**Kick-off memo: palletizing cobot**

Packing halls with one or two lines still stack cartons by hand, and staff are hard to find and hurt their backs. We will build a collaborative robot arm for palletizing, complete with its mounting, gripper and camera. It works beside people and finds cartons by itself.

**Work**
- Payload 20 kg at the tool flange, gripper and camera included. Reach 1750 mm.
- Closed cartons up to 12 kg and at least 100 mm high, accessible only from above, seven a minute.
- Pallet 1200 x 800 mm, deck 144 mm high, long side toward the robot, near edge 350 mm from its turning axis. Stacks rise to 1500 mm above the floor.
- Any heading, and 30° of tilt for leaning cartons. Base and tool turn at least 300° each way.
- Placing repeats within 0.5 mm.
- It feels 200 N of contact on top of the full payload.
- If power fails, arm and carton stay up.

**Site**
- IP65. ISO 10218-1 applies.
- Our existing control box supplies 48 V DC, at most 750 W averaged over a cycle, and 24 V for accessories. The hall has air at 6 bar.
- What is bolted to the floor stays within 500 x 600 mm. The whole weighs under 120 kg, control box excluded.

**Interfaces**
- The arm must also fit customers' existing robot plates: six M10 on a 210 mm circle, with two opposite 8 mm pins on that circle, midway between bolts.
- Tool face to ISO 9409-1-80-6-M8.

**Business**
- 2,000 a year. Factory cost below 15,000 euros without the control box.
- We are drive builders with a machine shop. We have no welders, and each new tool must pay for itself within two years.

**Design reasoning**

**What the pallet asks of the arm**

The pallet's far corner lies 1150 mm out and 600 mm aside, or 1297 mm from the turning axis. The height is harder. A 100 mm carton on the deck puts the gripper's face at 244 mm, and the top of the stack puts it at 1500 mm.

I set the upper arm at 862 mm, the forearm at 728.7 and the last wrist step at 159.3, which add up to 1750 mm. Tool and gripper hang 297 mm below the wrist. Bolted to the floor, with its shoulder at 236 mm, the arm would reach only about 465 mm out at the top of the stack. A 960 mm pedestal lifts the shoulder to 1196 mm, about midway between the two wrist heights. The arm then reaches 1609 mm at the deck and 1632 mm at the top.

**Six axes, with the tubes side by side**

A four-axis palletizer with parallel links is cheaper and keeps the gripper plumb, but it cannot tilt by 30°. So there are six turning joints.

A forked elbow would put both tubes in one plane, and they would meet early when folding. Here the upper arm runs 258 mm beside the base axis and the forearm 42 mm, so they pass each other. The elbow folds 160° each way from straight, until the wrist would meet the shoulder.

**Torque from shoulder to wrist**

Stretched out level, the payload alone loads the shoulder with 20 x 9.81 x 1.75 = 343 Nm. With the arm's own weight I estimate 650 Nm there and 280 at the elbow. At wrist 1, 20 kg at the gripper's face has a lever of 337 mm and gives 66 Nm. At wrist 2 the lever is 297 mm, which gives 58.

One drive size throughout would be simplest. But a large gear, motor and brake weigh 7.4 kg against 1.2 kg for a small set. Three large sets in the wrist would add 18.6 kg at 1.59 m or more, some 290 Nm, and the shoulder has only 90 to spare. So there are three sizes, all at 100:1:

- Base and shoulder: gear peak 738 Nm; motor 7.0 Nm rated, or 700 at the output before losses.
- Elbow: 433 Nm peak; motor 3.0 Nm, or 300.
- Wrists: 107 Nm peak; motor 0.85 Nm, or 85.

The base carries no weight about its own axis. Speeding up at 3 rad/s², the payload takes 20 x 1.75² x 3 = 184 Nm, which leaves over 500 for the arm's own inertia.

Top speeds are 120°/s at base and shoulder, 150 at the elbow and 210 in the wrists. A 120° swing with 0.7 s ramps takes 1.7 s. Two swings leave about 5 s of an 8.6 s cycle for lifting, lowering and gripping.

At 120°/s a carton over the far corner moves at 2.7 m/s, which can injure someone before the arm feels the contact. Safety laser scanners, placed so that neither stack nor pedestal hides a person, must slow the arm before anyone comes within reach, to a speed found from measured contact forces; this costs pace and money.

**A drive that can be built on the bench**

A planetary gear with 3 arcminutes of play would let the tool wander 1.5 mm at full reach. Strain wave gears avoid that and leave the middle hollow. Each comes with a crossed roller bearing that takes all output loads.

Behind the gear follow a frameless motor, a spring-applied brake, two code rings and the drive board. One ring turns with the motor and the other with the output, through a tube that comes back along the axis. In the arm joints they resolve 20 bits, or 0.01 mm at full reach. A second controller on each board reads both, and the motor currents, so that speed, torque and travel are limited on two channels.

The output's ring tells the angle within one turn, but all joints except the elbow turn two in all. So each controller keeps its own count of turns, with the last angle, in memory that needs no power, and renews it at every degree. Without power the brake stops and holds the joint well within half a turn, so at the next start the count that lies nearest to the last angle is the right one. If the two controllers disagree, the joint stays braked. Both would be wrong alike if someone had forced the joint round against its brake by more than that. So after such a push, or after a board is changed, the fitter sets the count with the conduit untwisted.

The cost aim decides how much is shared. Large and medium drives use the same shaft bearings, encoders, brake frame and board.

IP65 rules out open vents for a fan. The motor's heat leaves through its aluminium carrier, whose flange lies in paste in the housing. In the arm joints a bridge leads the transistors' 9 W to that carrier at under 3 K/W, a rise of at most 27 K.

**Wires inside, hose outside**

Slip rings would wear and cost money at every joint. Power and bus wires run through the hollow shafts instead and take up the twist. In the large joints a full turn spreads over 203 mm between two ties on the axis.

The camera's two 6.4 mm cables and the 8 mm air hose do not fit through the wrist's 13 mm bore. They run outside in a conduit, with a free loop for each group of joints.

**Castings, tubes and seams**

The seven joint housings are A356, gravity die cast. Their rooms are wider than the mouths, so a sand core forms them, and only mouths, lugs, pry notches and holes are machined. Wrists 1 and 2 share one casting.

The arm tubes join different joint sizes, 176 to 148 mm and 148 to 97. Extruded tube would need adapters, so they are cast round a core and turned outside. Even if the 570 Nm at which the elbow's brake slips, closing at speed, acted at the forearm's thinnest end, with its 3.5 mm wall, the stress would be about 25 MPa before the screw holes.

At each seam a spigot enters a collar and squeezes an O-ring. Radial screws hold it under a rubber band. The shoulder's brake slips at 1290 Nm. As bending, that puts 2 x 1290 / 0.075 / 16 = 2150 N on the most loaded of 16 M5 screws, or about 150 MPa in shear.

Other pieces follow their loads and numbers:

- The foot is forged 6061, then turned and milled.
- Shafts are turned from 42CrMo4 and ground; output flanges and seal plates are turned from C45.
- Caps are moulded in ASA, the light ring in polycarbonate and the tie posts in glass-filled PBT, all with draft.
- Camera bracket and conduit stay are investment cast, which forms their outlines without long milling.

**The pedestal**

Without welders, the pedestal is screwed together: a 240 mm square 6063 extrusion between two 20 mm plates. A steel tube of that size with a 6 mm wall would weigh 41 kg against about 22, and take the whole past 120 kg. Four M16 anchors hold the floor plate. At 1290 Nm of tilt over their 335 mm spacing, each of two carries 1.9 kN; the swinging loads on top, and what the floor bears, must be worked out before release.

**Gripping from above**

Only the carton's top is free, so I use vacuum. The 110 x 80 mm room at 60 kPa below atmosphere lifts about 520 N. A 12 kg carton lifted at 6 m/s² needs 190. The ejector has a check valve and a normally open air valve, so it holds without power while the air lasts. If the compressor stops too, leaky board empties the vacuum; an air reservoir must be sized for that, and the model has none yet.

The gripper comes off by four screws from below, while the bought 3D camera keeps its place on the adapter. A bought force sensor sits behind the tool flange.

**Assembly and service**

Each cartridge is built on the bench and pushed into its housing from the output side. The arm then grows from the foot outward, with its harness plugged joint by joint; wrist 3 gets its tool flange before it joins the arm. Each seam gets its band as it is closed; caps, gripper and conduit come last.

Five caps snap on and lever off at a notch. Foot, base, wrist 3 and tool have none. Their leads have service loops of 135 to 210 mm, but the seam must be opened to reach their boards.

**Check against the brief**

- Reach: met, 1750 mm. Pallet and stack: the far corner is met at both heights; clearance at the near places is to be tested.
- Payload 20 kg: 650 Nm at rest against 738 by estimate; the 88 left must also speed up arm and load, so the ramps are to be worked out, then tested.
- Cartons of 12 kg: lifting force met, 520 N against 190, if the ejector keeps its 60 kPa on leaky board; that, finding cartons by camera, and grip in fast swings to be tested.
- Seven a minute: to be tested with nobody near; beside people the slowed arm will probably miss it.
- Work beside people: missed until the scanners' places, their distances and the slowed speed are worked out. The pedestal gives no view behind the stack, so they cannot all stand on it.
- Tilt and heading: met at the far corner, where 30° puts wrist 1 at most about 1460 mm from the shoulder, of 1591; clearance at the near places is to be tested. Base and tool turn: missed for now. The joints give 360° each way, but near those ends the conduit's loops bend too sharply to last; the life of the new loops there is to be tested.
- Repeatability, IP65, ISO 10218-1: to be tested.
- Contact sensing: met for force at rest, as 500 N less 196 leaves 304; moments and moving loads are to be tested.
- Power failure: the brakes hold 900, 400 and 110 Nm at the outputs, above the estimated loads; to be tested. Carton: missed until the air reservoir is sized and fitted, as the compressor may stop too.
- Supply: not shown. The controller slows heavy moves to hold each cycle's mean to 15.6 A, or 749 W at 48 V, with the camera on the box's 24 V; this limit must come down by the errors of voltage and current. Peaks of 35 A for a second are to be tested.
- Floor: met, 405 x 495 mm. Mass: 108 kg by estimate; to be weighed.
- Interfaces: met in size, with six M10 and two 8 mm pin holes on 210 mm, and six M8 on 80 mm round a 50 mm recess; the fits of recess and pin holes are still to be set.
- Cost: not costed, nor is any tool's payback within two years; both must be worked out before tools are ordered. Shared drive parts, the repeated wrist casting and catalogue gears serve it.

**Weak spots**

- At full load, the gears of shoulder, elbow and wrists 1 and 2 can stand above their continuous ratings of 345, 178 and 52 Nm. The controller therefore keeps each cycle's mean torque under 484, 281 and 64 Nm, the gears' limits for it.
- Full speed and full load exceed 750 W together, so heavy moves run slower.
- A 20 kg load hung below the gripper, instead of including it, would take the shoulder to about 732 Nm and leave almost nothing for speeding up.
- At the far ends of travel the conduit bends on an estimated 53 to 68 mm, where 108 is usual. Near a whole turn of the tool, the sleeved loop bends on 26 to 30. Programs that go there in every cycle will wear them. A failed hose can drop a carton, so the loops must be relaid to keep the least bending radius of conduit, hose and cables over all permitted travel, and still clear carton and camera.
- There are no hard stops; software bounds the travel. A fault could swing the arm at someone, so the second controllers bound the travel too, and cut motor and brake current early enough for the joint to stop before its end. How early, at each speed and load, is to be measured.

The model that follows has no scanners, air reservoir or new loops yet. All three hold up its release.

design.py (build123d, millimetres) builds the pieces and their assembly, and ends with product, the parts list, where each made piece names the folder of its shop programs. Its other words: bodies: what moves as one, the first standing still; joins: how the copies of a body hold; joints: a tree, each at 0 in the pose drawn; couples: gears, screws, belts and cables; order: each copy with the way it comes from, and how far; show: about six seconds of the product at work; stands: false if it is held, hung or bolted down; mounted: what a wall, door or bench holds; yearly: how many are made in a year; spec: the ratings, loads, sizes and flows of such a product; drives: what moves each axis; tools: tool points with their payload; harnesses: wires and cables with their ends, holds and runs, cut to length; tolerances: datums, sizes and fits that matter, by piece. Part 1 of 4:

FILE: design.py
"""Six-axis collaborative palletizing arm, 1750 mm reach and 20 kg payload, on a pedestal, with vacuum gripper and 3D camera."""

import math
from dataclasses import dataclass, replace
from functools import cache

from build123d import *


# ---------------------------------------------------------------- axes and pose
SHOULDER_HEIGHT, UPPER_ARM, FOREARM = 236.3, 862, 728.7
WRIST_OFFSET, WRIST_STEP, TOOL_LENGTH = 201, 159.3, 154.3
UPPER_ARM_OFFSET = 258
FOREARM_OFFSET = WRIST_OFFSET - WRIST_STEP
BASE_TURN, UPPER_ARM_RISE, FOREARM_RISE, TOOL_TURN, FOOT_TURN = -12.1, 38.2, -51.7, 12.5, 6
TRAVEL = 360
ELBOW_TRAVEL = 160  # each way from straight: its drive turns as far as the others, but folded further the wrist meets the shoulder

# ---------------------------------------------------------------- fits and fasteners
SLIP, PRESS, BEARING_FIT, BOND, PASTE = 0.035, 0.02, 0.005, 0.03, 0.05  # on the radius
PILOT = 0.01  # on the radius: the spigots that centre a motor shaft's bearings on its gear
LEAD_IN = 0.5
# All screws are of class 10.9, zinc flake coated, and go in with threadlocker.
PITCH = {2.5: 0.45, 3: 0.5, 4: 0.7, 5: 0.8, 6: 1, 8: 1.25, 10: 1.5}
CLEARANCE = {2.5: 2.9, 3: 3.4, 4: 4.5, 5: 5.5, 6: 6.6, 8: 9, 10: 11}
CAP_HEAD = {2.5: 4.5, 3: 5.5, 4: 7, 5: 8.5, 6: 10, 8: 13, 10: 16}
KEY = {2.5: 2, 3: 2.5, 4: 3, 5: 4, 6: 5, 8: 6, 10: 8}
SUNK_HEAD, SUNK_BELOW = 2.24, 0.2  # ISO 10642 head in diameters, and how far it lies under the face
DRILL_POINT = 0.3  # in diameters, 118 degrees
PIN_D, PIN_LENGTH, PIN_INSET = 3, 8, 4.4  # clocks each seam and gear
SQUEEZED, RIB = 0.8, 0.15  # what is left of an O-ring's cord; oversize of rubber seats, on the radius
DOWEL_D, DOWEL_LENGTH = 8, 16
DIAMOND, DIAMOND_PLAY = (0.4, 0.75), 0.02  # a diamond pin's head: half diagonals in diameters, play on the radius
PIN_ROOM = 0.1  # beyond each end of such a pin: the two blind holes trap it

# ---------------------------------------------------------------- seams, housings and caps
SEAM_GAP, BAND_LIP, BAND_STRETCH = 1, 0.8, 0.5
STOP_WIDTH, STOP_THICK, STOP_TAPER = 7, 7, 5  # the shoulder in each collar
SEAM_CORD, SEAM_GROOVE, SEAM_LAND = 1.5, 2, 0.8  # O-ring, its groove's width, and the wall left under a seam screw's cone
OUTER_CORNER, INNER_CORNER = 0.9, 0.13  # radii of a housing's bend, in housing radii
CAP_CENTRE, CAP_HALF_AXES, CAP_RISES = (-0.175, 0, 0.29), (1.08, 0.75), (0, 0.26)  # in housing radii; the rim rises at the ends of the short axis
CAP_TILT, CAP_FLARE = 41, 32
CAP_PROUD, CAP_SUNK, CAP_REBATE, CAP_PLAY = 0.8, 1.6, 3.6, 0.5
CAP_PANEL, CAP_EDGE = (1, 0.68), 0.25  # half axes of the raised middle, in housing radii; height of the border over the housing
GASKET_INSETS, GASKET_SQUEEZE = (2.2, 5.2), 1  # foam 3 x 3, squeezed by a third
HOOK_WIDTH, HOOK_TURNS = 0.16, (0, 90, 180, 270)  # in housing radii; one at each end of both axes
HOOK_BARB, HOOK_NOTCH, HOOK_NOSE, HOOK_LUG, HOOK_PLAY = 0.8, 4.5, 3.5, 5, 0.1
HOOK_RAMP = 55  # of a barb's holding face, against the way the cap comes off
PRY_REACH, PRY_FLOOR = 0.5, 0.6  # the notch for a screwdriver ends so far inside and above the corner of the cap's seat
LUG_STOCK, LUG_NOSE, LUG_UNDERCUT = 0.8, 6, (16, 4, 2)  # milled away; diameter of the nose's run-outs; diameter, height and depth of the undercut

# ---------------------------------------------------------------- boards
BOARD = 1.6
POST_HEIGHT, POST_M = 5, 2.5
READER_SPAN, READER_WIDTH, READER_POST, READER_TRACK = (2, 18.5), 31, (13, 12), 7.8  # outward from the encoder board's origin
POLE, TRACK_STEP, READER_GAP = 1.5, 3.6, 1.5  # pole width on the master track; the nonius track lies further in; from ring to board, which leaves 0.5 of air over the chip
RING_TOP, RING_THICK, RING_EDGE, RING_HUB, RING_SEAT = POST_HEIGHT - READER_GAP, 1.6, 2, 6, 3.5
RING_SHIM, BEARING_SHIM, RACE_SHOULDER, STEADY_FLOAT = 0.5, 0.7, 1.2, 0.5  # the shims' room as drawn; each drive gets those that it measures for
SHAFT_PLAY = 0.06  # the motor shaft's end play: the bearing shim is so much thinner than its room
BRAKE_PLATE, BRAKE_DISC, BRAKE_AIR, BRAKE_PILOT, DISC_FLOAT = 1.5, 2.2, 0.1, 1.5, 1
BRIDGE_WIDTH, BRIDGE_LEG, BRIDGE_SHELF, BRIDGE_WEB, BRIDGE_SCREWS = 52, (45, 52, 25), (16, 38, 30.5), 34, 18  # leg and shelf: from x, to x; height of the leg, and under the shelf
BRIDGE_BOSS, THERMAL_PAD, PAD_WIDTH = 6.5, 1.5, 32
PAD_GAP = SQUEEZED * THERMAL_PAD
NOTCH_WIDTH, ENCODER_NOTCH, BRAKE_NOTCH = 10, 9, 5
FOOT_BOARD, FOOT_POST_R, FOOT_POST = 90, 57, 35
TOOL_BOARD_R, TOOL_POST_R, SENSOR_NOTCH, TOOL_PEGS, PEG_D = 28, 23, 3, ((5.25, -9),), 3
TIE_MOUNT = (9, 14, 5)
TIE_WALL, TIE_LEG, TIE_OFFSET, TIE_DRAFT = 3, 7, 2.4, 1  # tie posts: thickness, width of the legs, from the axis to the post
TIE_NECK, TIE_HOOK, TIE_FLANK = (5, 3), (1.5, 2), 4  # width and height of the tie's seat; reach and height of the hook over it; lean of its flanks, where the mould shuts
BRAKE_SOCKET, WRIST_SOCKET, FOOT_SOCKETS, TOOL_SOCKETS = (-4, 9), (-27, -4), ((0, 34), (34, 0), (-24, 34)), ((7, -9), (0, 15), (0, -19))


@dataclass(frozen=True)
class TiePost:
    """It stands on two legs beside a joint's axis, where the bus wires are tied to it"""
    name: str
    r: float  # from the axis to its screws
    m: float
    tie: float  # height of the tie
    lift: float = 4  # room under its legs, for a board's parts


FLANGE_POST = TiePost("Flange tie post", 17, 3, 8, lift=3)


@dataclass(frozen=True)
class Kit:
    """Shaft, bearings, encoders and board of a drive"""
    name: str
    tube: tuple  # cable tube: outside diameter, wall
    shaft_bore: float
    bearing: tuple  # number, bore, outside, width
    seal: tuple  # bore, outside, width
    tail: tuple  # of the shaft, under the brake: diameter, width across its two flats
    steady: tuple  # the cable tube's rear bearing: number, bore, outside, width
    pole_pairs: int  # on each code ring
    grip: float  # of wave generator and rotor on their ground seats, on the radius
    bushes: tuple  # hole, bore and length: at the cable tube's ends, and for the motor leads
    m: float
    board: tuple  # radius, standoff circle radius, standoff height
    sockets: tuple  # the two bus sockets stand at x, -y and x, +y
    motor_socket: float
    tie: float  # how high over the board the bus wires are tied
    pegs: tuple = ()  # holes for the motor socket's pegs
    bosses: tuple = ()  # of the heat bridge, which carry the board in place of two standoffs

    track = property(lambda k: k.pole_pairs * POLE / math.pi)
    reader = property(lambda k: k.track - READER_TRACK)
    post = property(lambda k: TiePost(k.name + " tie post", k.board[1], k.m, k.tie))


ARM_KIT = Kit("Arm", (26, 2), 30, (6808, 40, 52, 7), (50, 62, 5), (35, 33), (6705, 25, 32, 4), 64, 0.03, ((22, 18, 8), (10, 8, 6)), 3, (54, 49.5, 35), (5, 27), 44.3, 22,
              pegs=((42, -10.85), (42, 10.85)), bosses=((31, -22), (31, 22)))
WRIST_KIT = Kit("Wrist", (15, 1), 16, (6704, 20, 27, 4), (25, 32, 4), (19, 18), (6702, 15, 21, 4), 32, 0.022, ((13, 11, 6), (7, 5, 2)), 2.5, (35, 31, 25), (6, 21.5), 28, 16)


@dataclass(frozen=True)
class Size:
    """One of the three joint sizes. Along a drive, z = 0 is the housing's mouth and +z points into the housing."""
    name: str
    kit: Kit
    r: float  # outside of the housing
    rim: float  # the gear's bright flange between housing and band
    band: tuple  # width, thickness
    wall: float
    ledge: float  # under the cap's edge
    hook: float  # neck of the cap's hooks
    seat: float  # radius of all spigots
    m: float
    count: int
    lengths: tuple  # gear rim, output flange, carrier and seam screws; drive pins
    output_count: int
    carrier_count: int
    circles: tuple  # radii for output flange, carrier and housing screws
    pitch_r: float  # strain wave teeth
    race: tuple  # crossed rollers: radius, z, diameter, count
    stack: tuple  # lengths of outer ring, flexspline flange, seal plate, carrier flange
    cam: float  # width of the wave generator
    web: float  # of the output flange
    motor: tuple  # stator outside, stator bore, stack length, end turns
    carrier_r: float
    brake: tuple  # radius, length, screw circle radius, screw length

    collar = property(lambda s: s.band[0] - BAND_LIP)
    neck = property(lambda s: s.r - s.band[1])
    z_out = property(lambda s: -s.rim - SEAM_GAP)
    z_front = property(lambda s: s.z_out + 1)
    z_cam = property(lambda s: s.z_front + s.kit.bearing[3] + 1.5)
    z_plate = property(lambda s: s.stack[0] + s.stack[1])
    z_carrier = property(lambda s: s.z_plate + s.stack[2])
    z_stator = property(lambda s: s.z_carrier + 2 + s.motor[3])
    z_leads = property(lambda s: s.z_stator + s.motor[2] + s.motor[3] / 2)
    z_wall = property(lambda s: s.z_stator + s.motor[2] + s.motor[3] + 1.5)
    z_brake = property(lambda s: s.z_wall + s.kit.bearing[3] + 3)
    z_flats = property(lambda s: s.z_brake + BRAKE_PLATE - DISC_FLOAT)
    z_rings = property(lambda s: s.z_brake + s.brake[1])
    z_tail = property(lambda s: s.z_rings - RING_HUB + RING_SEAT)
    z_steady = property(lambda s: s.z_rings + RING_TOP - s.kit.steady[3])
    z_board = property(lambda s: s.z_brake + s.kit.board[2])
    coil_r = property(lambda s: s.motor[0] / 2 - 3)
    head_r = property(lambda s: s.seat + SEAM_LAND + (SUNK_HEAD - 1) * s.m / 2)  # top of the seam screws
    spigot_bore = property(lambda s: s.seat - 2 * s.m - 3)


LARGE = Size("Large", ARM_KIT, r=88, rim=5, band=(15, 2), wall=10, ledge=7, hook=1.8, seat=75, m=5, count=16, lengths=(20, 16, 25, 12, 16), output_count=16, carrier_count=12,
             circles=(56.5, 69.5, 81.3), pitch_r=50.8, race=(63, 16, 11, 32), stack=(42, 4, 5, 7), cam=16, web=8, motor=(115, 74, 36, 8), carrier_r=64,
             brake=(44, 20, 40, 25))
MEDIUM = Size("Medium", ARM_KIT, r=74, rim=4, band=(13, 2), wall=6.5, ledge=6, hook=1.3, seat=63, m=4, count=12, lengths=(16, 12, 20, 10, 12), output_count=16, carrier_count=12,
              circles=(46, 58.2, 68.4), pitch_r=40.6, race=(52, 13, 9, 32), stack=(34, 3.5, 4, 6), cam=13, web=6.5, motor=(94, 63, 26, 8), carrier_r=54,
              brake=(44, 20, 40, 25))
SMALL = Size("Small", WRIST_KIT, r=48.5, rim=3, band=(10, 1.5), wall=6.5, ledge=5.5, hook=1.3, seat=40.5, m=3, count=10, lengths=(12, 8, 25, 8, 10), output_count=10, carrier_count=8,
             circles=(29, 37.2, 44.4), pitch_r=25.4, race=(33, 7, 5, 32), stack=(18, 2.5, 3, 14), cam=8, web=4, motor=(64, 46, 17, 3), carrier_r=34.2,
             brake=(28, 12, 25.2, 16))


@dataclass(frozen=True)
class Housing:
    """Origin where its two axes cross. The main leg opens toward -Z, the side leg toward +X."""
    size: Size
    main: float
    side: float
    top: tuple = ()  # a slanted crown in place of a cap: height on the axis, slope, radius of its edge
    driven: bool = True


BASE_HOUSING = Housing(LARGE, 127, 114, top=(75, 21, 14))
SHOULDER_HOUSING = Housing(LARGE, UPPER_ARM_OFFSET - BASE_HOUSING.side + LARGE.z_out, 126)
ELBOW_HOUSING = Housing(MEDIUM, 118, 107)
BEND_LEG = UPPER_ARM_OFFSET - FOREARM_OFFSET - ELBOW_HOUSING.main + MEDIUM.z_out
ELBOW_BEND = Housing(MEDIUM, BEND_LEG, BEND_LEG, driven=False)
WRIST_LEG = 82
WRIST_HOUSING = Housing(SMALL, WRIST_LEG, WRIST_STEP - WRIST_LEG + SMALL.z_out)
WRIST_END_HOUSING = replace(WRIST_HOUSING, top=(36, 22, 5))
CROWN = 12  # radius of a crown's dome, in housing radii
CROWN_FLANK = (1, 1.36, 1.56, 1.58, 1.48, 1.34, 1.2, 1.1, 1.03, 1)  # the hump that the crown is cut from: its height in housing radii, every 5 degrees of the bend's second half


@dataclass(frozen=True)
class ArmTube:
    """Along Z from the inner joint's axis: a land, a hollow bell, then a long taper."""
    inner: Housing
    outer: Housing
    length: float
    land: float
    waist: tuple  # radius, z
    bell: float  # radius of the bell's curve
    wall: float


UPPER_TUBE = ArmTube(SHOULDER_HOUSING, ELBOW_HOUSING, UPPER_ARM, 19, (75, 270), 610, 6)
FOREARM_TUBE = ArmTube(ELBOW_BEND, WRIST_HOUSING, FOREARM, 20, (55.5, 320), 1500, 3.5)

# ---------------------------------------------------------------- foot and pedestal
FOOT_R, FOOT_RIM, FOOT_CONE = 122.5, 22, 77
FOOT_TOP = SHOULDER_HEIGHT - BASE_HOUSING.main + LARGE.z_out
FOOT_SHELF, FOOT_SHELF_R, FOOT_ROOM = 85, 52, ((74, 70), (88, 48), (94, 0))
FOOT_BOLT_R, FOOT_BOLTS = 105, 6  # six M10 on a 210 circle
SCOOP_D, SCOOP_R, SCOOP_FLOOR = 44, 116, 28
BOLT_WELL, BOLT_SEAT, FOOT_SEAL = 21, 15.5, (188, 2.5)
LIGHT_RING_R, LIGHT_Z = 89, 83
LIGHT_STRIP, LIGHT_GROOVE, LIGHT_LEAD = (525, 8, 1.6), (84, 9), (125, 4)  # length, width, thickness; radius, width; angle and size of the leads' hole
INLET_FACE, INLET_Z, INLET_WIDTH, INLET_CORNER, INLET_THREAD, INLET_REACH = 102, 38, 52, 11, (20, 1.5), 16
EARTH_AT = (0, FOOT_POST_R)
PEDESTAL, PLATE, TOP_PLATE, FLOOR_PLATE, PLATE_CORNER = 960, 20, (280, 280), (405, 495), 10
COLUMN, COLUMN_CORNER, COLUMN_WALL = 240, 6, 6
SLOTS, SLOT_MOUTH, SLOT_WIDTH, SLOT_LIP, SLOT_DEPTH, SLOT_BEVEL = (-97.5, -22.5, 22.5, 97.5), 8.5, 15, 4, 10.5, 2
PORT, PORT_BOSS = (60, 107), 20  # screw ports
ANCHOR_M, ANCHOR_D, ANCHOR_INSET = 16, 18, 35

# ---------------------------------------------------------------- tool flange: z = 0 is the tool face
FLANGE_R, FLANGE_THICK, FLANGE_BOLT_R, FLANGE_RECESS = 50, 17, 40, (50, 6)  # ISO 9409-1-80-6-M8
TOOL_TOP = TOOL_LENGTH - WRIST_LEG + SMALL.z_out
SENSOR_R, SENSOR_THICK, SENSOR_CIRCLES, SENSOR_GAP = 37, 12, (17, 29.5), 0.8
SENSOR_BORE, SENSOR_PILOT, SENSOR_PIN, SENSOR_PIN_TURNS = 24, 3, (4, 10), (30, 150)  # the pins fit one way only
TOOL_FLOOR, TOOL_ROOM_R = FLANGE_THICK + SENSOR_THICK + 5, SMALL.seat - STOP_WIDTH
TOOL_SOCKET_Z, TOOL_SOCKET_THREAD, TOOL_SOCKET_REACH = 50, (8, 0.5), 10
TOOL_SOCKET_FLAT = (14, 0.6)  # diameter and depth of the spot face that the socket seals on
TOOL_SEAL = (82, 88, 5.5)  # bore, outside, fitted height

# ---------------------------------------------------------------- gripper and camera, from the tool face; the camera looks toward -Y
ADAPTER_THICK, ADAPTER_SIZE, ADAPTER_EARS, ADAPTER_CORNER, ADAPTER_SPIGOT = 14, (114, 104), (162, 38), 9, 4
ADAPTER_TAIL, GRIPPER_PIN, GRIPPER_PINS, GRIPPER_SLOT = 14, (5, 24), (60, -44), 1
EJECTOR_FLANGE, EJECTOR_SCREWS = 6, ((74, -40), (45, 59))  # clear of the suction plate
EJECTOR_SIZE, EJECTOR_CORNER, LIGHT_BAR_Z, DISPLAY_Z = (114, 90, 110), 12, -87, -105
KEYPAD, KEYPAD_Z, KEYPAD_SEAM, GRIPPER_BEVEL = (68, 34, 3), -98, 0.8, 1.5
SUCTION_SIZE, SUCTION_CORNER, SUCTION_ROOM, SUCTION_SCREWS, SUCTION_PORT = (136, 106, 14), 16, (110, 80, 4), (50, 36), 20
SUCTION_SEAL, SUCTION_GROOVE, SUCTION_ROOM_CORNER = (72, 2), 3, 10  # at -60 kPa the room lifts 520 N: cartons to 15 kg, taken at their middle, at up to 6 m/s2
FOAM, FOAM_SIZE, FOAM_CORNER = 5, (134, 104), 15
CAMERA_SIZE, CAMERA_AT, CAMERA_TILT = (160, 78, 65), (0, -113, 41), 41  # its origin is the middle of the upper rear edge
CAMERA_FRONT, CAMERA_PANEL, CAMERA_SOCKETS, CAMERA_SCREWS = 12, 108, (32, -30), (71, -35)
CAMERA_RELIEF, CAMERA_LAMPS, CAMERA_ARCH = (58, 10, 4), 7, (800, 4)  # the top of panel and front: radius, rise
PANEL_SCREWS, FRONT_SCREWS, CASE_SCREW = (96, 56), (33, 73), 5
BRACKET_WIDTH, BRACKET_THICK, BRACKET_WALL, BRACKET_REACH, BRACKET_EDGE = 167, 10, (10, 23), 48, 2
BRACKET_WINDOW, BRACKET_GAP, BRACKET_CHEEK, CAMERA_PLAY = (142, 28), CAMERA_PANEL + 6, (60, 16), 0.5  # a cheek's depth and corner radius
BRACKET_FOOT, BRACKET_SCREWS, BRACKET_SCALLOP = 8, (68, -26), FLANGE_R + 1.5
CLIP_BOSS, CLIP_THREAD = 13, 10  # under a clip's screw: diameter, depth of the thread
SLEEVE_D, SLEEVE_SEAT = 15, Pos(-31, -83, 56) * Rot(-15, 0, 180)  # the clip behind the bracket that takes the pull off the camera's plugs
STAY_WIDTH, STAY_REACH, STAY_HEIGHT, STAY_FOOT, STAY_SCREWS, STAY_SLOPE = 14, 110, 3, 6, (-10, -23), 28  # behind the conduit's mouth, in the frame of wrist 3's housing
AT_STAY = Rot(0, 0, 184)
CONDUIT_D, HOLDER_D, HOLDER_WIDTH, HOLDER_RISE, STRAP_THICK, SADDLE = 31, 62, 24, 42, 1.4, (3, 28, 27)
PLUG_D, PLUG_LENGTH, PLUG_SEAT, PLUG_THREAD = 15, 36, 4, (12, 1, 7)  # M12
HOLDER_BORE = 44  # the conduit slides and tilts in the ring at the wrist; the other two rings grip it
HOSE_D, COUPLING_LENGTH, CLIP_WIDTH, CLIP_THICK, CLIP_TAB = 8, 120, 12, 2, 9


def cos(degrees):
    return math.cos(math.radians(degrees))


def sin(degrees):
    return math.sin(math.radians(degrees))


UP, DOWN = Vector(0, 0, 1), Vector(0, 0, -1)
FROM_BASE = (Align.CENTER, Align.CENTER, Align.MIN)
FROM_TOP = (Align.CENTER, Align.CENTER, Align.MAX)


def frame(origin, x, z):
    return Plane(origin, x_dir=x, z_dir=z).location


def point(place, *xyz):
    return (place * Pos(*xyz)).position


def way(place, *xyz):
    return point(place, *xyz) - place.position


def circle(r, count, z=0, start=0):
    return [Vector(r * cos(start + 360 * k / count), r * sin(start + 360 * k / count), z) for k in range(count)]


def corners(size, z=0):
    return [Vector(i * size[0] / 2, j * size[1] / 2, z) for i, j in ((1, 1), (-1, 1), (-1, -1), (1, -1))]


def half_section(*rows):
    """A sketch to revolve about Z. Rows are (r, z) or (r, z, chamfer); a lone number is the radius of an arc to the next row."""
    spots, arcs = [], {}
    plain = [row for row in rows if isinstance(row, tuple)]
    for row in rows:
        if not isinstance(row, tuple):
            arcs[len(spots) - 1] = row
            continue
        here, k = Vector(row[:2]), plain.index(row)
        beside = (plain[k - 1], plain[(k + 1) % len(plain)])
        spots += [here + (Vector(other[:2]) - here).normalized() * row[2] for other in beside] if len(row) > 2 else [here]
    with BuildSketch(Plane.XZ) as sketch:
        with BuildLine():
            for k, (a, b) in enumerate(zip(spots, spots[1:] + spots[:1])):
                RadiusArc(a, b, arcs[k]) if k in arcs else Line(a, b)
        make_face()
    return sketch.sketch


def ring_section(r0, r1, z0, z1):
    return half_section((r0, z0), (r1, z0), (r1, z1), (r0, z1))


def revolved(section):
    with BuildPart() as part:
        revolve(section, Axis.Z)
    return part.part


@dataclass(frozen=True)
class Drilled:
    """A drilled hole: it starts at `at` and runs `along`; depth is that of its full diameter."""
    at: Vector
    along: Vector
    d: float
    depth: float
    tap: float = 0
    tap_depth: float = 0
    pitch: float = 0
    sink: float = 0
    reamed: bool = False
    well: float = 0  # how deep the countersink's rim lies

    def placed(self, place):
        return replace(self, at=point(place, *self.at), along=way(place, *self.along))


def tapped(spots, along, m, depth, pitch=0):
    pitch = pitch or PITCH[m]
    return [Drilled(at, along, round(m - pitch, 1), depth + 1.6 * pitch, m, depth, pitch) for at in spots]


def cleared(spots, along, m, depth, sunk=False):
    return [Drilled(at, along, CLEARANCE[m], depth + 1, sink=(SUNK_HEAD * m + 2 * SUNK_BELOW) * sunk) for at in spots]


def reamed(spots, along, d, depth):
    return [Drilled(at, along, d, depth, reamed=True) for at in spots]


def drills(holes):
    """The room that these holes take."""
    rooms = []
    for h in holes:
        r = h.d / 2
        mouth = [(h.tap / 2, 0), (h.tap / 2, h.tap_depth), (r, h.tap_depth)] if h.tap else [(h.sink / 2, h.well), (r, h.well + h.sink / 2 - r)] if h.sink else [(r, 0)]
        rows = (0, -0.05), (mouth[0][0], -0.05), *mouth, (r, h.depth), (0, h.depth + DRILL_POINT * h.d)
        rooms.append(Plane(h.at, z_dir=h.along).location * drill_room(rows))
    return rooms


@cache
def drill_room(rows):
    return revolved(half_section(*rows))


# ================================================================ seams
# A spigot stops on the shoulder of a collar and squeezes an O-ring there. Radial screws under the black band hold it; their cones seat right
# beside the spigot, so that they work in shear (125 MPa at most at peak torque). In a seam, z = 0 is the collar's end and +z points out of it.
def seam_spokes(s):
    return circle(1, s.count, start=180 / s.count)


def seam_pin(s):
    return Vector(s.seat - PIN_INSET, 0, -s.collar)


def seam_ring(s):
    return 2 * (s.seat - SEAM_CORD), SEAM_CORD


def collar_holes(s):
    sink = round(SUNK_HEAD * s.m + 2 * SUNK_BELOW, 1)
    well = s.neck - s.head_r - (sink - SUNK_HEAD * s.m) / 2
    return [Drilled(out * s.neck + DOWN * s.collar / 2, -out, CLEARANCE[s.m], s.neck - s.seat + 1, sink=sink, well=well) for out in seam_spokes(s)]


def collar_pin_hole(s):
    return reamed([seam_pin(s)], DOWN, PIN_D, PIN_LENGTH / 2 + 1)


def spigot_end(s, z, back=1):  # the rebate for the O-ring
    floor = z + back * SQUEEZED * SEAM_CORD
    return [(s.seat - SEAM_GROOVE, z), (s.seat - SEAM_GROOVE, floor), (s.seat - SLIP, floor, 0.3)]


def spigot_holes(s):  # all blind
    depth = s.lengths[3] - (s.head_r - s.seat) + 1.5 * PITCH[s.m]
    threads = [h for out in seam_spokes(s) for h in tapped([out * s.seat + DOWN * s.collar / 2], -out, s.m, depth)]
    return threads + [Drilled(seam_pin(s), UP, PIN_D + 0.2, PIN_LENGTH / 2 + 1)]


def band_section(s):
    bore = s.neck - BAND_STRETCH
    return half_section((bore, -s.collar), (s.r, -s.collar, 0.3), (s.r, BAND_LIP, 0.3), (s.neck, BAND_LIP), (s.neck, 0), (bore, 0))


def make_seam_band(s):
    with BuildPart() as band:
        revolve(band_section(s), Axis.Z)
    return band.part


def slide_ring_diameters(s):
    return 2 * s.neck - 0.4, 2 * s.seat + 0.6


def make_slide_ring(s):
    outside, bore = slide_ring_diameters(s)
    with BuildPart() as ring:
        with BuildSketch():
            Circle(outside / 2)
            Circle(bore / 2, mode=Mode.SUBTRACT)
        extrude(amount=BAND_LIP)
    return ring.part


# ================================================================ housings and caps
def main_mouth(h):
    return frame((0, 0, -h.main), (1, 0, 0), DOWN)


def side_mouth(h):
    return frame((h.side, 0, 0), DOWN, (1, 0, 0))


def collars(h):
    return [side_mouth(h)] + [main_mouth(h)] * (not h.driven)


@cache
def bend_body(h, depth=0, past=0):
    """The bent body of a capped housing, `depth` under its skin, with both legs `past` longer."""
    r, outer, inner = h.size.r - depth, OUTER_CORNER * h.size.r - depth, INNER_CORNER * h.size.r + depth
    main, side = h.main + past, h.side + past
    rows = [((-r, 0, -main), (r, 0, -main))]
    rows += [((outer - r - outer * cos(a), 0, r - outer + outer * sin(a)), (r + inner - inner * cos(a), 0, inner * sin(a) - r - inner)) for a in range(0, 91, 10)]
    rows += [((side, 0, r), (side, 0, -r))]
    sections = []
    for a, b in ((Vector(a), Vector(b)) for a, b in rows):
        plane = Plane((a + b) / 2, x_dir=b - a, z_dir=(b - a).cross(Vector(0, 1, 0)))
        sections.append(Face(Wire([Edge.make_ellipse(max((b - a).length / 2, r), r, plane)])))
    with BuildPart() as body:
        loft(sections[:2], ruled=True)
        loft(sections[1:-1])
        loft(sections[-2:], ruled=True)
    return body.part


def barrel_skin(h, depth):
    """Ovals that fan out round the inner corner: the barrel stays upright, and its top flows down into the branch."""
    r, inner = h.size.r - depth, INNER_CORNER * h.size.r + depth
    pivot, ovals = Vector(r + inner, 0, -r - inner), []
    reaches = [(2 * r + inner) / cos(a) for a in range(0, 45, 5)] + [(r + inner + rise * h.size.r - depth) / sin(a) for a, rise in zip(range(45, 91, 5), CROWN_FLANK)]
    for a, reach in zip(range(0, 91, 5), reaches):
        out = Vector(-cos(a), 0, sin(a))
        ovals.append([pivot + out * (reach + inner - (reach - inner) * cos(turn)) / 2 + Vector(0, r * sin(turn), 0) for turn in range(0, 361, 10)])
    return Face.make_surface_from_array_of_points(ovals, tol=0.002)


@cache
def barrel_body(h, depth=0, past=0):
    """The body of a housing with a slanted, rounded crown."""
    r, (height, slope, edge) = h.size.r, h.top
    skin, bend = barrel_skin(h, depth), (1 + INNER_CORNER) * r
    with BuildPart() as body:
        add(Solid(Shell([skin, *(Face(Wire(rim)) for rim in skin.edges() if (rim @ 0 - rim @ 1).length < 0.01)])))
        main, side = body.faces().filter_by(GeomType.PLANE).sort_by(Axis.Z)
        extrude(main, h.main + past - bend, dir=DOWN)
        extrude(side, h.side + past - bend, dir=(1, 0, 0))
        with Locations(UP * height - Vector(-sin(slope), 0, cos(slope)) * CROWN * r):
            Sphere(CROWN * r - depth, rotation=(90, 0, 0), mode=Mode.INTERSECT)
        if not depth:
            fillet(body.faces().filter_by(GeomType.SPHERE).edges(), edge)
    return body.part


def housing_body(h, depth=0, past=0):
    return (barrel_body if h.top else bend_body)(h, depth, past)


def cap_plane(s):
    return Plane(Vector(CAP_CENTRE) * s.r, x_dir=(cos(CAP_TILT), 0, sin(CAP_TILT)), z_dir=(-sin(CAP_TILT), 0, cos(CAP_TILT)))


def cap_oval(s, inset, flare=CAP_FLARE):
    """The oval funnel that outlines a cap, `inset` inside its edge."""
    with BuildPart() as oval:
        for height in (-0.2 * s.r, 0.9 * s.r):
            with BuildSketch(cap_plane(s).offset(height)):
                Ellipse(*(half * s.r - inset + (height - rise * s.r) * sin(flare) / cos(flare) for half, rise in zip(CAP_HALF_AXES, CAP_RISES)))
        loft(ruled=True)
    return oval.part


def gear_land(s):  # it reaches to the end of the stator carrier's flange, which gives the motor's heat to it
    return s.z_carrier + s.stack[3]


def gear_screw_spots(s, z=0):
    return circle(s.circles[2], s.count, z, 180 / s.count)


def gear_holes(s):
    return tapped(gear_screw_spots(s), DOWN, s.m, s.lengths[0] - s.rim + 1.5) + reamed([Vector(s.circles[2], 0, 0)], DOWN, PIN_D, PIN_LENGTH - s.rim + 1.5)


def stay_screw_spots(x):
    return [Vector(x, 0, z) for z in STAY_SCREWS]


def stay_threads(h):
    return [hole.placed(AT_STAY) for hole in tapped(stay_screw_spots(h.size.r), Vector(-1, 0, 0), 4, h.size.wall + 2.5) if h is WRIST_END_HOUSING]


def housing_room(h, stock=0):
    """The cored room, with thicker lands at both mouths; `stock` is left in their bores"""
    s, past = h.size, stock + 2
    seat, inside, stop = s.seat - stock, s.r - s.wall + 1, -s.collar - STOP_THICK
    collar = half_section((seat, past + 1), (seat, stock - s.collar), (s.seat - STOP_WIDTH, stock - s.collar), (s.seat - STOP_WIDTH, stop),
                          (inside, stop - STOP_TAPER), (s.r + 20, stop - STOP_TAPER), (s.r + 20, past + 1))
    land = half_section((seat, past + 1), (seat, -gear_land(s) + stock), (inside, s.seat - inside - gear_land(s)), (s.r + 2, s.seat - inside - gear_land(s)), (s.r + 2, past + 1))
    with BuildPart() as room:
        add(housing_body(h, s.wall, past))
        add(side_mouth(h) * revolved(collar), mode=Mode.SUBTRACT)
        add(main_mouth(h) * revolved(land if h.driven else collar), mode=Mode.SUBTRACT)
        if not h.top:
            add(hook_lugs(h), mode=Mode.SUBTRACT)
    return room.part


def hook_lugs(h):
    s = h.size
    with BuildPart() as lugs:
        for catch in hook_catches(h):
            with Locations(cap_plane(s).location * catch * Pos(0, 0, -LUG_STOCK)):
                Box(HOOK_WIDTH * s.r + 4, s.r / 2, s.r / 2, align=FROM_BASE)
        add(bend_body(h, s.wall + HOOK_LUG + 1.5), mode=Mode.SUBTRACT)
    return lugs.part


def lug_cuts(h):
    """Each lug's nose and underside are milled to size from the cap's seat, and so is the notch that lets a screwdriver under the rim, outside the gasket"""
    width, (d, height, depth) = HOOK_WIDTH * h.size.r + 1, LUG_UNDERCUT
    with BuildPart() as cut:
        with BuildSketch():
            with Locations((0, depth - d / 2)):
                SlotCenterToCenter(width, d)
        extrude(amount=-height)
        with BuildSketch():
            with Locations((0, -LUG_NOSE / 2)):
                SlotCenterToCenter(width, LUG_NOSE)
        extrude(amount=2 * HOOK_NOTCH)
    with BuildPart() as notch:
        with BuildSketch(Plane(pry_notch(h))):
            SlotOverall(4 * LUG_NOSE, LUG_NOSE, align=(Align.MIN, Align.CENTER))
        extrude(amount=2 * HOOK_NOTCH)
    return [cap_plane(h.size).location * room for room in (notch.part, *(catch * cut.part for catch in hook_catches(h)))]


def cap_opening(h):
    with BuildPart() as opening:
        add(cap_oval(h.size, 0))
        add(bend_body(h, CAP_REBATE), mode=Mode.SUBTRACT)
        add(cap_oval(h.size, h.size.ledge))
    return opening.part


def make_housing(h):
    s = h.size
    lead_in = revolved(half_section((s.seat - 1, -LEAD_IN - 1), (s.seat + LEAD_IN + 1, 1), (s.seat - 1, 1)))
    band_groove = revolved(ring_section(s.neck, s.r + 4, -s.collar, 1))
    with BuildPart() as housing:
        add(housing_body(h))
        add(housing_room(h), mode=Mode.SUBTRACT)
        if not h.top:
            add(cap_opening(h), mode=Mode.SUBTRACT)
            add(lug_cuts(h), mode=Mode.SUBTRACT)
        add([mouth * lead_in for mouth in (main_mouth(h), side_mouth(h))], mode=Mode.SUBTRACT)
        for mouth in collars(h):
            add(mouth * band_groove, mode=Mode.SUBTRACT)
            add(drills(hole.placed(mouth) for hole in collar_holes(s) + collar_pin_hole(s)), mode=Mode.SUBTRACT)
        if h.driven:
            add(drills([hole.placed(main_mouth(h)) for hole in gear_holes(s)] + stay_threads(h)), mode=Mode.SUBTRACT)
    return housing.part


def on_cap(s, shape):
    """A shape of the housing, in the frame of its cap."""
    return cap_plane(s).to_local_coords(shape)


def on_oval(h, turn, inset, depth):
    """Where the cap's funnel, `inset` inside its edge, lies `depth` under the skin: toward +Y of the cap's frame, turned by `turn`."""
    s, axis = h.size, int(turn % 180 == 0)
    plane = Plane(cap_plane(s).location * Rot(0, 0, turn))
    wall = Axis((0, CAP_HALF_AXES[axis] * s.r - inset, CAP_RISES[axis] * s.r), (0, sin(CAP_FLARE), cos(CAP_FLARE))).located(plane.location)
    return max((plane.to_local_coords(hit) for hit, _ in bend_body(h, depth).solid().find_intersection_points(wall)), key=lambda p: p.Z)


@cache
def hook_catches(h):
    """The middle of each lug's lower edge, in the cap's frame, with +Y into the lug."""
    tips = [on_oval(h, turn, h.size.ledge, h.size.wall + HOOK_LUG) for turn in HOOK_TURNS]
    return [Rot(0, 0, turn) * Pos(0, round(tip.Y + LUG_STOCK, 1), round(tip.Z, 1)) for turn, tip in zip(HOOK_TURNS, tips)]


def pry_notch(h):
    """The inner end of the notch's floor, in the cap's frame; the notch runs out toward +X."""
    corner = on_oval(h, 270, 0, CAP_REBATE)
    return Pos(round(corner.Y - PRY_REACH, 1), 0, round(corner.Z + PRY_FLOOR, 1))


def hook_notch():
    """From a barb's tip along its ramp, up the neck, and out over the lug."""
    slope = cos(HOOK_RAMP) / sin(HOOK_RAMP)
    return (HOOK_BARB, -slope * HOOK_BARB), (-HOOK_PLAY, slope * HOOK_PLAY), (-HOOK_PLAY, HOOK_NOTCH - 1.5), (HOOK_BARB, HOOK_NOTCH)


def cap_hooks(h):
    """Four spring hooks snap under the housing's lugs. Their barbs are ramped both ways, so they let go when the rim is levered up at the notch"""
    back, top = -HOOK_PLAY - h.size.hook, 32
    with BuildPart() as hook:
        with BuildSketch(Plane.YZ):
            Polygon((back - 0.35, top), (back, -HOOK_NOSE), (-HOOK_PLAY - 0.1, -HOOK_NOSE), (HOOK_BARB, -1), *hook_notch(), (HOOK_BARB + 0.3, top), align=None)
        extrude(amount=h.size.r, both=True)
        with BuildSketch(Plane.XZ):
            with Locations((0, -HOOK_NOSE)):
                Trapezoid(HOOK_WIDTH * h.size.r, top + HOOK_NOSE, 91, align=(Align.CENTER, Align.MIN))
        extrude(amount=h.size.r, both=True, mode=Mode.INTERSECT)
    with BuildPart() as hooks:
        with Locations(hook_catches(h)):
            add(hook.part)
        add(on_cap(h.size, bend_body(h, CAP_SUNK / 2)), mode=Mode.INTERSECT)
    return hooks.part


def cap_dome(h):
    with BuildPart() as dome:
        with BuildSketch(cap_plane(h.size)):
            Ellipse(*(half * h.size.r for half in CAP_PANEL))
        extrude(amount=h.size.r)
        add(bend_body(h, -CAP_PROUD), mode=Mode.INTERSECT)
        add(bend_body(h, -CAP_EDGE))
    return dome.part


def make_cap(h):
    s = h.size
    with BuildPart() as cap:
        add(on_cap(s, cap_dome(h)))
        add(on_cap(s, cap_oval(s, CAP_PLAY)), mode=Mode.INTERSECT)
        add(on_cap(s, bend_body(h, CAP_SUNK)), mode=Mode.SUBTRACT)
        add(cap_hooks(h))
    return cap.part


def make_cap_gasket(h):  # at its free thickness
    s = h.size
    with BuildPart() as gasket:
        add(on_cap(s, cap_oval(s, GASKET_INSETS[0])))
        add(on_cap(s, cap_oval(s, GASKET_INSETS[1])), mode=Mode.SUBTRACT)
        add(on_cap(s, bend_body(h, CAP_SUNK - GASKET_SQUEEZE / 2)), mode=Mode.INTERSECT)
        add(on_cap(s, bend_body(h, CAP_REBATE + GASKET_SQUEEZE / 2)), mode=Mode.SUBTRACT)
    return gasket.part


# ================================================================ arm tubes
def tube_seams(t):
    return Pos(0, 0, t.inner.side), frame((0, 0, t.length - t.outer.side), (1, 0, 0), DOWN)


def tube_rows(t):
    """The outside from the inner end out, and the bore back again."""
    a, b = t.inner.size, t.outer.size
    z0, z1 = t.inner.side + BAND_LIP, t.length - t.outer.side - BAND_LIP
    start, end = z0 - a.band[0], z1 + b.band[0]
    waist_r, waist_z = t.waist
    outside = [*spigot_end(a, start), (a.seat - SLIP, z0), (a.r, z0), (a.r, z0 + t.land), t.bell, t.waist, (b.r, z1), (b.seat - SLIP, z1), *spigot_end(b, end, -1)[::-1]]
    bore = [(b.spigot_bore, end), (b.spigot_bore, z1), (b.r - t.wall, z1 - 11), (waist_r - t.wall, waist_z), -t.bell,
            (a.r - t.wall, z0 + t.land), (a.r - t.wall, z0 + 13), (a.spigot_bore, z0), (a.spigot_bore, start)]
    return outside, bore


def tube_section(t):
    outside, bore = tube_rows(t)
    return half_section(*outside, *bore)


def tube_holes(t):
    return [hole.placed(seam) for seam, h in zip(tube_seams(t), (t.inner, t.outer)) for hole in spigot_holes(h.size)]


def make_arm_tube(t):
    with BuildPart() as tube:
        revolve(tube_section(t), Axis.Z)
        add(drills(tube_holes(t)), mode=Mode.SUBTRACT)
    return tube.part


# ================================================================ drive cartridge: made pieces
def pilots(s):
    """Radii of the output flange's spigot in the gear, and of the seal plate's spigots in the flexspline and in the carrier."""
    return s.pitch_r + 0.3 - PILOT, s.race[0] + 0.6 - PILOT, s.motor[0] / 2 + BOND - PILOT


def pilot_tolerances(s):
    flange, gear, carrier = pilots(s)
    fits = {"output flange": [(flange, s.z_out + LEAD_IN, "js6")], "seal plate": [(gear, s.z_plate - LEAD_IN, "js6"), (carrier, s.z_carrier + LEAD_IN, "js6")],
            "stator carrier": [(carrier + PILOT, s.z_stator, "H7")]}
    return {f"{s.name} {piece}": {"features": [{"at": (r, 0, z), "size": size} for r, z, size in rows]} for piece, rows in fits.items()}


def output_flange_section(s):
    outside, width = s.kit.bearing[2] + 2 * BEARING_FIT, s.kit.bearing[3]  # H6: only the inner ring is tight, so the bearing keeps its clearance
    tube_r, lip_r = s.kit.tube[0] / 2 + BOND, s.kit.tube[0] / 2 - s.kit.tube[1]
    z, face, hub, pilot = s.z_out, s.z_out - s.collar, s.z_front + width, pilots(s)[0]
    return half_section(
        (lip_r, face, LEAD_IN), *spigot_end(s, face), (s.seat - SLIP, z), (pilot, z), (pilot, z + 2, LEAD_IN),
        (outside / 2 + 4, z + 2), (outside / 2 + 4, hub, 0.3), (outside / 2, hub, 0.3), (outside / 2, s.z_front - BEARING_SHIM),
        (tube_r, s.z_front - BEARING_SHIM, 0.3), (tube_r, face + 1.2), (lip_r, face + 1.2))


def output_screw_spots(s, z):
    return circle(s.circles[0], s.output_count, z)


def output_pin_spots(s, z):
    return circle(s.circles[0], 2, z)


def output_pin_turn(s):
    return Rot(0, 0, 180 / s.output_count)


def output_pin_holes(s, along):
    return [hole.placed(output_pin_turn(s)) for hole in reamed(output_pin_spots(s, s.z_out), along, s.m, s.lengths[4] / 2 + PIN_ROOM)]


def output_flange_holes(s):
    return [hole.placed(Pos(0, 0, s.z_out)) for hole in spigot_holes(s)] + output_pin_holes(s, DOWN) + tapped(tie_post_spots(FLANGE_POST, s.z_out - s.collar), UP, FLANGE_POST.m, 5)


def counterbore(m):
    return CAP_HEAD[m] + (2 if m > 6 else 1), m + 0.5


def make_output_flange(s):
    with BuildPart() as flange:
        revolve(output_flange_section(s), Axis.Z)
        with Locations([Plane(at, z_dir=DOWN) for at in output_screw_spots(s, s.z_out - s.collar)]):
            CounterBoreHole(CLEARANCE[s.m] / 2, counterbore(s.m)[0] / 2, s.collar - s.web)
        add(drills(output_flange_holes(s)), mode=Mode.SUBTRACT)
    return flange.part


def cable_tube_section(s):
    r, wall, journal = s.kit.tube[0] / 2, s.kit.tube[1], (s.kit.steady[1] - BOND) / 2
    z0, step, z1 = s.z_out - s.collar + 1.2, s.z_steady - 2 * STEADY_FLOAT, s.z_board + BOARD
    return half_section((r - wall, z0, 0.3), (r, z0, 0.3), (r, step - 2), (journal, step), (journal, z1, 0.3), (r - wall, z1, 0.3))


def make_cable_tube(s):
    with BuildPart() as tube:
        revolve(cable_tube_section(s), Axis.Z)
    return tube.part


def cam_bore(s):
    return s.kit.bearing[1] + 2.5


def shaft_seats(s):
    """Radius, start and end of the ground seats: front bearing, wave generator, seal, rotor, rear bearing, tail."""
    k = s.kit
    journal, land, step = k.bearing[1] / 2 + BEARING_FIT, k.seal[0] / 2, s.z_front + k.bearing[3]
    return [(journal, s.z_front, step), (cam_bore(s) / 2 + k.grip, step, s.z_cam + s.cam), (land, s.z_cam + s.cam, s.z_stator - 3),
            (land + k.grip, s.z_stator, s.z_stator + s.motor[2]), (journal, s.z_wall, s.z_brake), (k.tail[0] / 2 - BOND / 2, s.z_brake, s.z_tail)]


def motor_shaft_section(s, stock=0):
    front, cam, seal, rotor, rear, hub = ([(r + stock, z0), (r + stock, z1)] for r, z0, z1 in shaft_seats(s))
    bore, collar, neck, edge = s.kit.shaft_bore / 2, s.kit.seal[0] / 2 + 2, cam_bore(s) / 2, 0.3 + stock
    return half_section(
        (bore, s.z_front, 0.3), (*front[0], edge), front[1], (*cam[0], edge), cam[1], (*seal[0], edge), seal[1], (collar, seal[1][1], 0.3), (collar, s.z_stator, 0.3),
        rotor[0], (*rotor[1], edge), (neck, rotor[1][1]), (neck, s.z_wall), rear[0], (*rear[1], (rear[1][0] - hub[0][0]) / 4), hub[0], (*hub[1], edge), (bore, s.z_tail, 0.3))


def make_motor_shaft(s):
    with BuildPart() as shaft:
        revolve(motor_shaft_section(s), Axis.Z)
        with BuildSketch(Plane.XY.offset(s.z_flats)):  # flats that drive the brake disc
            with PolarLocations(s.kit.tail[1] / 2 - SLIP, 2):
                Rectangle(5, s.kit.tail[0], align=(Align.MIN, Align.CENTER))
        extrude(amount=s.brake[1], mode=Mode.SUBTRACT)
    return shaft.part


def carrier_screw_spots(s, z):
    return circle(s.circles[1], s.carrier_count, z, 180 / s.carrier_count)


def carrier_pin_spots(s, z):
    return circle(s.circles[1], 2, z)


def seal_plate_section(s):
    bore, outside, width = s.kit.seal
    front, back, (_, spigot, pilot) = s.z_plate - 1.5, s.z_carrier + 1, pilots(s)
    return half_section(
        (outside / 2, front, LEAD_IN), (spigot, front, 0.3), (spigot, s.z_plate), (s.seat - 0.5, s.z_plate, 0.3), (s.seat - 0.5, s.z_carrier, 0.3),
        (pilot, s.z_carrier), (pilot, back, 0.3), (bore / 2 + 1, back, 0.3), (bore / 2 + 1, front + width), (outside / 2, front + width))

def seal_plate_holes(s):
    return cleared(carrier_screw_spots(s, s.z_carrier), DOWN, s.m, s.stack[2]) + reamed(carrier_pin_spots(s, s.z_carrier), DOWN, s.m, s.stack[2] + 2)


def make_seal_plate(s):
    with BuildPart() as plate:
        revolve(seal_plate_section(s), Axis.Z)
        add(drills(seal_plate_holes(s)), mode=Mode.SUBTRACT)
    return plate.part


def stator_carrier_section(s):  # the shoulder behind the rear bearing takes the wave generator's thrust, and places the shaft to brake and encoders
    _, _, outside, width = s.kit.bearing
    stator, flange, stop = s.motor[0] / 2 + BOND, s.z_carrier + s.stack[3], s.z_stator + s.motor[2]
    return half_section(
        (stator, s.z_carrier, 0.3), (s.seat - PASTE, s.z_carrier, 0.3), (s.seat - PASTE, flange, 0.3), (s.carrier_r, flange), (s.carrier_r, s.z_brake, 0.3),
        (outside / 2 - RACE_SHOULDER, s.z_brake, 0.3), (outside / 2 - RACE_SHOULDER, s.z_wall + width), (outside / 2, s.z_wall + width), (outside / 2, s.z_wall, 0.3),
        (stator - 1.5, s.z_wall), (stator - 1.5, stop), (stator, stop))


def brake_screw_spots(s, z):
    return circle(s.brake[2], 3, z)


def tie_post_spots(p, z):
    return circle(p.r, 4, z, 135)[:2]


def power_side_spots(k, z):
    return [Vector(*at, z) for at in k.bosses] or circle(k.board[1], 4, z, -45)[:2]


def board_screw_spots(k, z):
    return tie_post_spots(k.post, z) + power_side_spots(k, z)


def standoff_spots(k, z):
    return tie_post_spots(k.post, z) if k.bosses else board_screw_spots(k, z)


def stator_screw_seat(s):
    """Radius and height at which the set screws go in: through the flange, where that reaches over the stator."""
    flange = s.z_carrier + s.stack[3]
    return (s.seat - PASTE, (s.z_stator + flange) / 2) if flange > s.z_stator else (s.carrier_r, s.z_stator + s.motor[2] / 2)


def stator_screw_holes(s):
    r, z = stator_screw_seat(s)
    return [h for out in circle(1, 2, start=90) for h in tapped([out * r + UP * z], -out, 4, r - s.motor[0] / 2 + 2)]


def bridge_screw_spots(z):
    return [Vector(sum(BRIDGE_LEG[:2]) / 2, side * BRIDGE_SCREWS / 2, z) for side in (-1, 1)]


def stator_carrier_holes(s):
    k = s.kit
    holes = cleared(carrier_screw_spots(s, s.z_carrier), UP, s.m, s.stack[3]) + tapped(brake_screw_spots(s, s.z_brake), DOWN, k.m, s.brake[3] - s.brake[1] + 0.8)
    holes += stator_screw_holes(s) + [Drilled(Vector(s.carrier_r, 0, s.z_leads), Vector(-1, 0, 0), k.bushes[1][0], s.carrier_r - s.coil_r)]
    holes += tapped(standoff_spots(k, s.z_brake), DOWN, k.m, 2 * k.m - 0.2)
    return holes + tapped(bridge_screw_spots(s.z_brake), DOWN, k.m, 2 * k.m - 0.2) * (k is ARM_KIT)


def make_stator_carrier(s):
    with BuildPart() as carrier:
        revolve(stator_carrier_section(s), Axis.Z)
        add(drills(stator_carrier_holes(s)), mode=Mode.SUBTRACT)
    return carrier.part


def heat_bridge_section(stock=0):
    """A leg beside the brake, and a shelf that reaches over the code rings to the power stage; `stock` is milled off its sole and its top."""
    (x0, x1, seat), (tip, root, under), top = BRIDGE_LEG, BRIDGE_SHELF, ARM_KIT.board[2] + stock
    with BuildSketch() as section:
        Polygon((x0, -stock), (x1, -stock), (x1, seat), (x0, seat), (x0, seat + 4), (root, seat + 5), (root, top), (tip, top), (tip, under), (BRIDGE_WEB, under),
                (BRIDGE_WEB, seat - 1), (x0 - 2, seat - 1), (x0, seat - 4), align=None)
        fillet([corner for corner in section.vertices() if stock or 0 < corner.Y < top], 0.5)
    return section.sketch


def heat_bridge_holes():
    k = ARM_KIT
    return cleared(bridge_screw_spots(BRIDGE_LEG[2]), DOWN, k.m, BRIDGE_LEG[2]) + tapped(power_side_spots(k, k.board[2]), DOWN, k.m, 2 * k.m)


def make_heat_bridge():  # leads the transistors' 9 W to the stator carrier, at under 3 K/W; the board is screwed to its bosses, whose height sets the pad's squeeze
    floor = ARM_KIT.board[2] - PAD_GAP
    with BuildPart() as bridge:
        extrude(Plane.XZ * heat_bridge_section(), BRIDGE_WIDTH / 2, both=True)
        split(bisect_by=Plane.XY.offset(floor), keep=Keep.BOTTOM)
        with Locations(power_side_spots(ARM_KIT, floor)):
            Cylinder(BRIDGE_BOSS / 2, PAD_GAP, align=FROM_BASE)
        add(drills(heat_bridge_holes()), mode=Mode.SUBTRACT)
    return bridge.part


def make_thermal_pad():  # at its free thickness
    with BuildPart() as pad:
        Box(BRIDGE_SHELF[1] - BRIDGE_SHELF[0], PAD_WIDTH, THERMAL_PAD, align=FROM_BASE)
    return pad.part


def on_tie_post(p, behind, z):
    """A corner of a tie post's outline, so far behind its face; the post leans back by its draft."""
    return -TIE_OFFSET - behind - (z - p.lift) * sin(TIE_DRAFT), z


def tie_post_flanks(p):
    root = TIE_NECK[0] + 2 * (p.tie - TIE_NECK[1] / 2 - p.lift) * sin(TIE_FLANK)
    with BuildSketch(Plane.YZ) as flanks:
        with Locations((0, p.lift)):
            Trapezoid(root, p.tie + TIE_NECK[1], 90 - TIE_FLANK, align=(Align.CENTER, Align.MIN))
    return flanks.sketch


def make_tie_post(p):  # the tie lies between two shoulders and a hook, so that it takes pull both ways
    (neck, band), (reach, thick) = TIE_NECK, TIE_HOOK
    hook, top = p.tie + band / 2, p.tie + band / 2 + thick
    outline = (0, p.lift), (0, top), (TIE_WALL + reach, top), (TIE_WALL + reach + 0.1, hook), (TIE_WALL, hook), (TIE_WALL, p.lift)
    with BuildPart() as stem:
        with BuildSketch(Plane.XZ):
            Polygon(*(on_tie_post(p, *corner) for corner in outline), align=None)
        extrude(amount=neck, both=True)
        extrude(tie_post_flanks(p), -p.r, mode=Mode.INTERSECT)
    with BuildPart() as post:
        with BuildSketch(Plane.XY.offset(p.lift)):
            for side, foot in zip((1, -1), tie_post_spots(p, 0)):
                SlotCenterPoint((foot + Vector(-TIE_OFFSET - TIE_LEG / 2 - 0.5, side * neck)) / 2, foot, TIE_LEG)
        extrude(amount=TIE_WALL)
        extrude(Pos(-TIE_OFFSET - TIE_WALL, 0, 0) * tie_post_flanks(p), -TIE_LEG, mode=Mode.SUBTRACT)  # open under the hook
        add(stem.part)
        with BuildSketch(Plane.XY.offset(p.lift)):
            with Locations((-TIE_OFFSET - TIE_WALL / 2, 0)):
                Rectangle(TIE_WALL, 2 * neck)
        extrude(amount=hook - band - p.lift, taper=TIE_DRAFT)
        with Locations(tie_post_spots(p, 0)):
            Cone(TIE_LEG / 2 - 0.4, TIE_LEG / 2 - 0.3, p.lift, align=FROM_BASE)
            Hole(CLEARANCE[p.m] / 2)
    return post.part


def make_drive_board(k):
    r = k.board[0]
    with BuildPart() as board:
        with BuildSketch():
            Circle(r)
            Circle(k.tube[0] / 2 + 1, mode=Mode.SUBTRACT)
            with Locations((-r, 0)):
                RectangleRounded(2 * ENCODER_NOTCH, NOTCH_WIDTH, 1.5, mode=Mode.SUBTRACT)
            with Locations((0, -r)):
                RectangleRounded(NOTCH_WIDTH, 2 * BRAKE_NOTCH, 1.5, mode=Mode.SUBTRACT)
            with Locations(board_screw_spots(k, 0)):
                Circle(k.m / 2 + 0.1, mode=Mode.SUBTRACT)
            for peg in k.pegs:
                with Locations(peg):
                    Circle(PEG_D / 2, mode=Mode.SUBTRACT)
        extrude(amount=BOARD)
    return board.part


def reader_spots(shift=0, z=0):
    return [Vector(-READER_POST[0] - shift, y, z) for y in (-READER_POST[1], READER_POST[1])]


def make_encoder_board():
    with BuildPart() as board:
        with BuildSketch():
            with Locations((-sum(READER_SPAN) / 2, 0)):
                RectangleRounded(READER_SPAN[1] - READER_SPAN[0], READER_WIDTH, 2)
            with Locations(reader_spots()):
                Circle(POST_M / 2 + 0.1, mode=Mode.SUBTRACT)
        extrude(amount=BOARD)
    return board.part


# ================================================================ drive cartridge: bought pieces
# Gears and brakes are catalogue sizes that their makers supply with rings, hubs and holes to the robot's drawing.
def raceway(s, side):
    r, z, roller, _ = s.race
    half = roller * cos(45) + 0.05
    return [(r + side * 0.6, z - half + 0.6), (r + side * half, z), (r + side * 0.6, z + half - 0.6)]


def outer_ring_threads(s):
    return tapped(carrier_screw_spots(s, s.stack[0]), DOWN, s.m, s.lengths[2] - sum(s.stack[1:]) + 1.2)


def make_gear_outer_ring(s):
    r = s.race[0]
    holes = cleared(gear_screw_spots(s, -s.rim), UP, s.m, s.rim, sunk=True) + [Drilled(Vector(s.circles[2], 0, -s.rim), UP, PIN_D + 0.2, s.rim)]
    holes += reamed(carrier_pin_spots(s, s.z_carrier), DOWN, s.m, s.lengths[4] + 1)
    floor = s.seat - SQUEEZED * SEAM_CORD
    groove = (s.seat - SLIP, 1.5 * SEAM_GROOVE), (floor, 1.5 * SEAM_GROOVE), (floor, SEAM_GROOVE / 2), (s.seat - SLIP, SEAM_GROOVE / 2)
    with BuildPart() as ring:
        revolve(half_section((r + 3.4, -s.rim), (r + 3.4, 4 - s.rim), (r + 0.6, 4 - s.rim), *raceway(s, 1), (r + 0.6, s.stack[0]),
                             (s.seat - SLIP, s.stack[0], LEAD_IN), *groove, (s.seat - SLIP, 0), (s.r, 0, 0.3), (s.r, -s.rim, 0.3)), Axis.Z)
        add(drills(holes + outer_ring_threads(s)), mode=Mode.SUBTRACT)
    return ring.part


def output_ring_threads(s):
    return tapped(output_screw_spots(s, s.z_out), UP, s.m, s.lengths[1] - s.web + 1.2)


def make_gear_output_ring(s):  # the toothed rigid ring is also the bearing's inner ring
    bore, r, end = s.pitch_r + 0.3, s.race[0] - 0.6, s.stack[0] - 4
    with BuildPart() as ring:
        revolve(half_section((bore, s.z_out, 0.3), (r, s.z_out, 0.3), *raceway(s, -1), (r, end), (bore + 1, end), (bore + 1, s.z_cam + s.cam), (bore, s.z_cam + s.cam)), Axis.Z)
        add(drills(output_ring_threads(s) + output_pin_holes(s, UP)), mode=Mode.SUBTRACT)
    return ring.part


def make_crossed_rollers(s):
    r, z, roller, count = s.race
    with BuildPart() as rollers:
        revolve(ring_section(r - 0.3, r + 0.3, z - 1, z + 1), Axis.Z)
        with Locations([Rot(0, 0, 360 * k / count) * Pos(r, 0, z) * Rot(0, 45 if k % 2 else -45, 0) for k in range(count)]):
            Cylinder(roller / 2, roller - 0.6)
    return rollers.part


def make_flexspline(s):
    r, hat = s.pitch_r, s.stack[0]
    with BuildPart() as spline:
        revolve(half_section((r - 1, s.z_cam), (r + 0.2, s.z_cam), (r + 0.2, s.z_cam + s.cam), (r - 0.4, s.z_cam + s.cam + 1), (r - 0.4, hat), (s.seat - 0.5, hat),
                             (s.seat - 0.5, s.z_plate), (s.race[0] + 0.6, s.z_plate), (s.race[0] + 0.6, hat + 0.6), (r - 1, hat + 0.6)), Axis.Z)
        add(drills(cleared(carrier_screw_spots(s, hat), UP, s.m, s.stack[1]) + reamed(carrier_pin_spots(s, hat), UP, s.m, s.stack[1] + 1)), mode=Mode.SUBTRACT)
    return spline.part


def make_wave_generator(s):
    bore, r, z0, z1 = cam_bore(s) / 2, s.pitch_r - 1.05, s.z_cam, s.z_cam + s.cam
    with BuildPart() as cam:
        revolve(half_section((bore, z0), (r, z0, 0.3), (r, z1, 0.3), (bore, z1, 0.3)), Axis.Z)
        for z in (z0, z1):
            revolve(ring_section(0.82 * r, 0.95 * r, z - 1.5, z + 1.5), Axis.Z, mode=Mode.SUBTRACT)
    return cam.part


def make_lip_seal(bore, outside, width):
    r0, r1 = bore / 2 - RIB, outside / 2 + RIB
    with BuildPart() as seal:
        revolve(half_section((r1, 0), (r1, width), (r0 + 0.8, width), (r0, 1.2), (r0, 0.6), (r0 + 1, 0.6), (r0 + 1.6, width - 1), (r1 - 1, width - 1), (r1 - 1, 0)), Axis.Z)
    return seal.part


def make_bush(hole, bore, length):
    r = hole / 2
    return revolved(half_section((bore / 2, -length, 0.3), (r - 0.3, -length), (r + RIB, -0.6 * length), (r, -0.6 * length), (r + RIB, -0.3 * length), (r, -0.3 * length),
                                 (r, 0), (r + 1, 0), (r + 1, 1, 0.3), (bore / 2, 1, 0.9)))
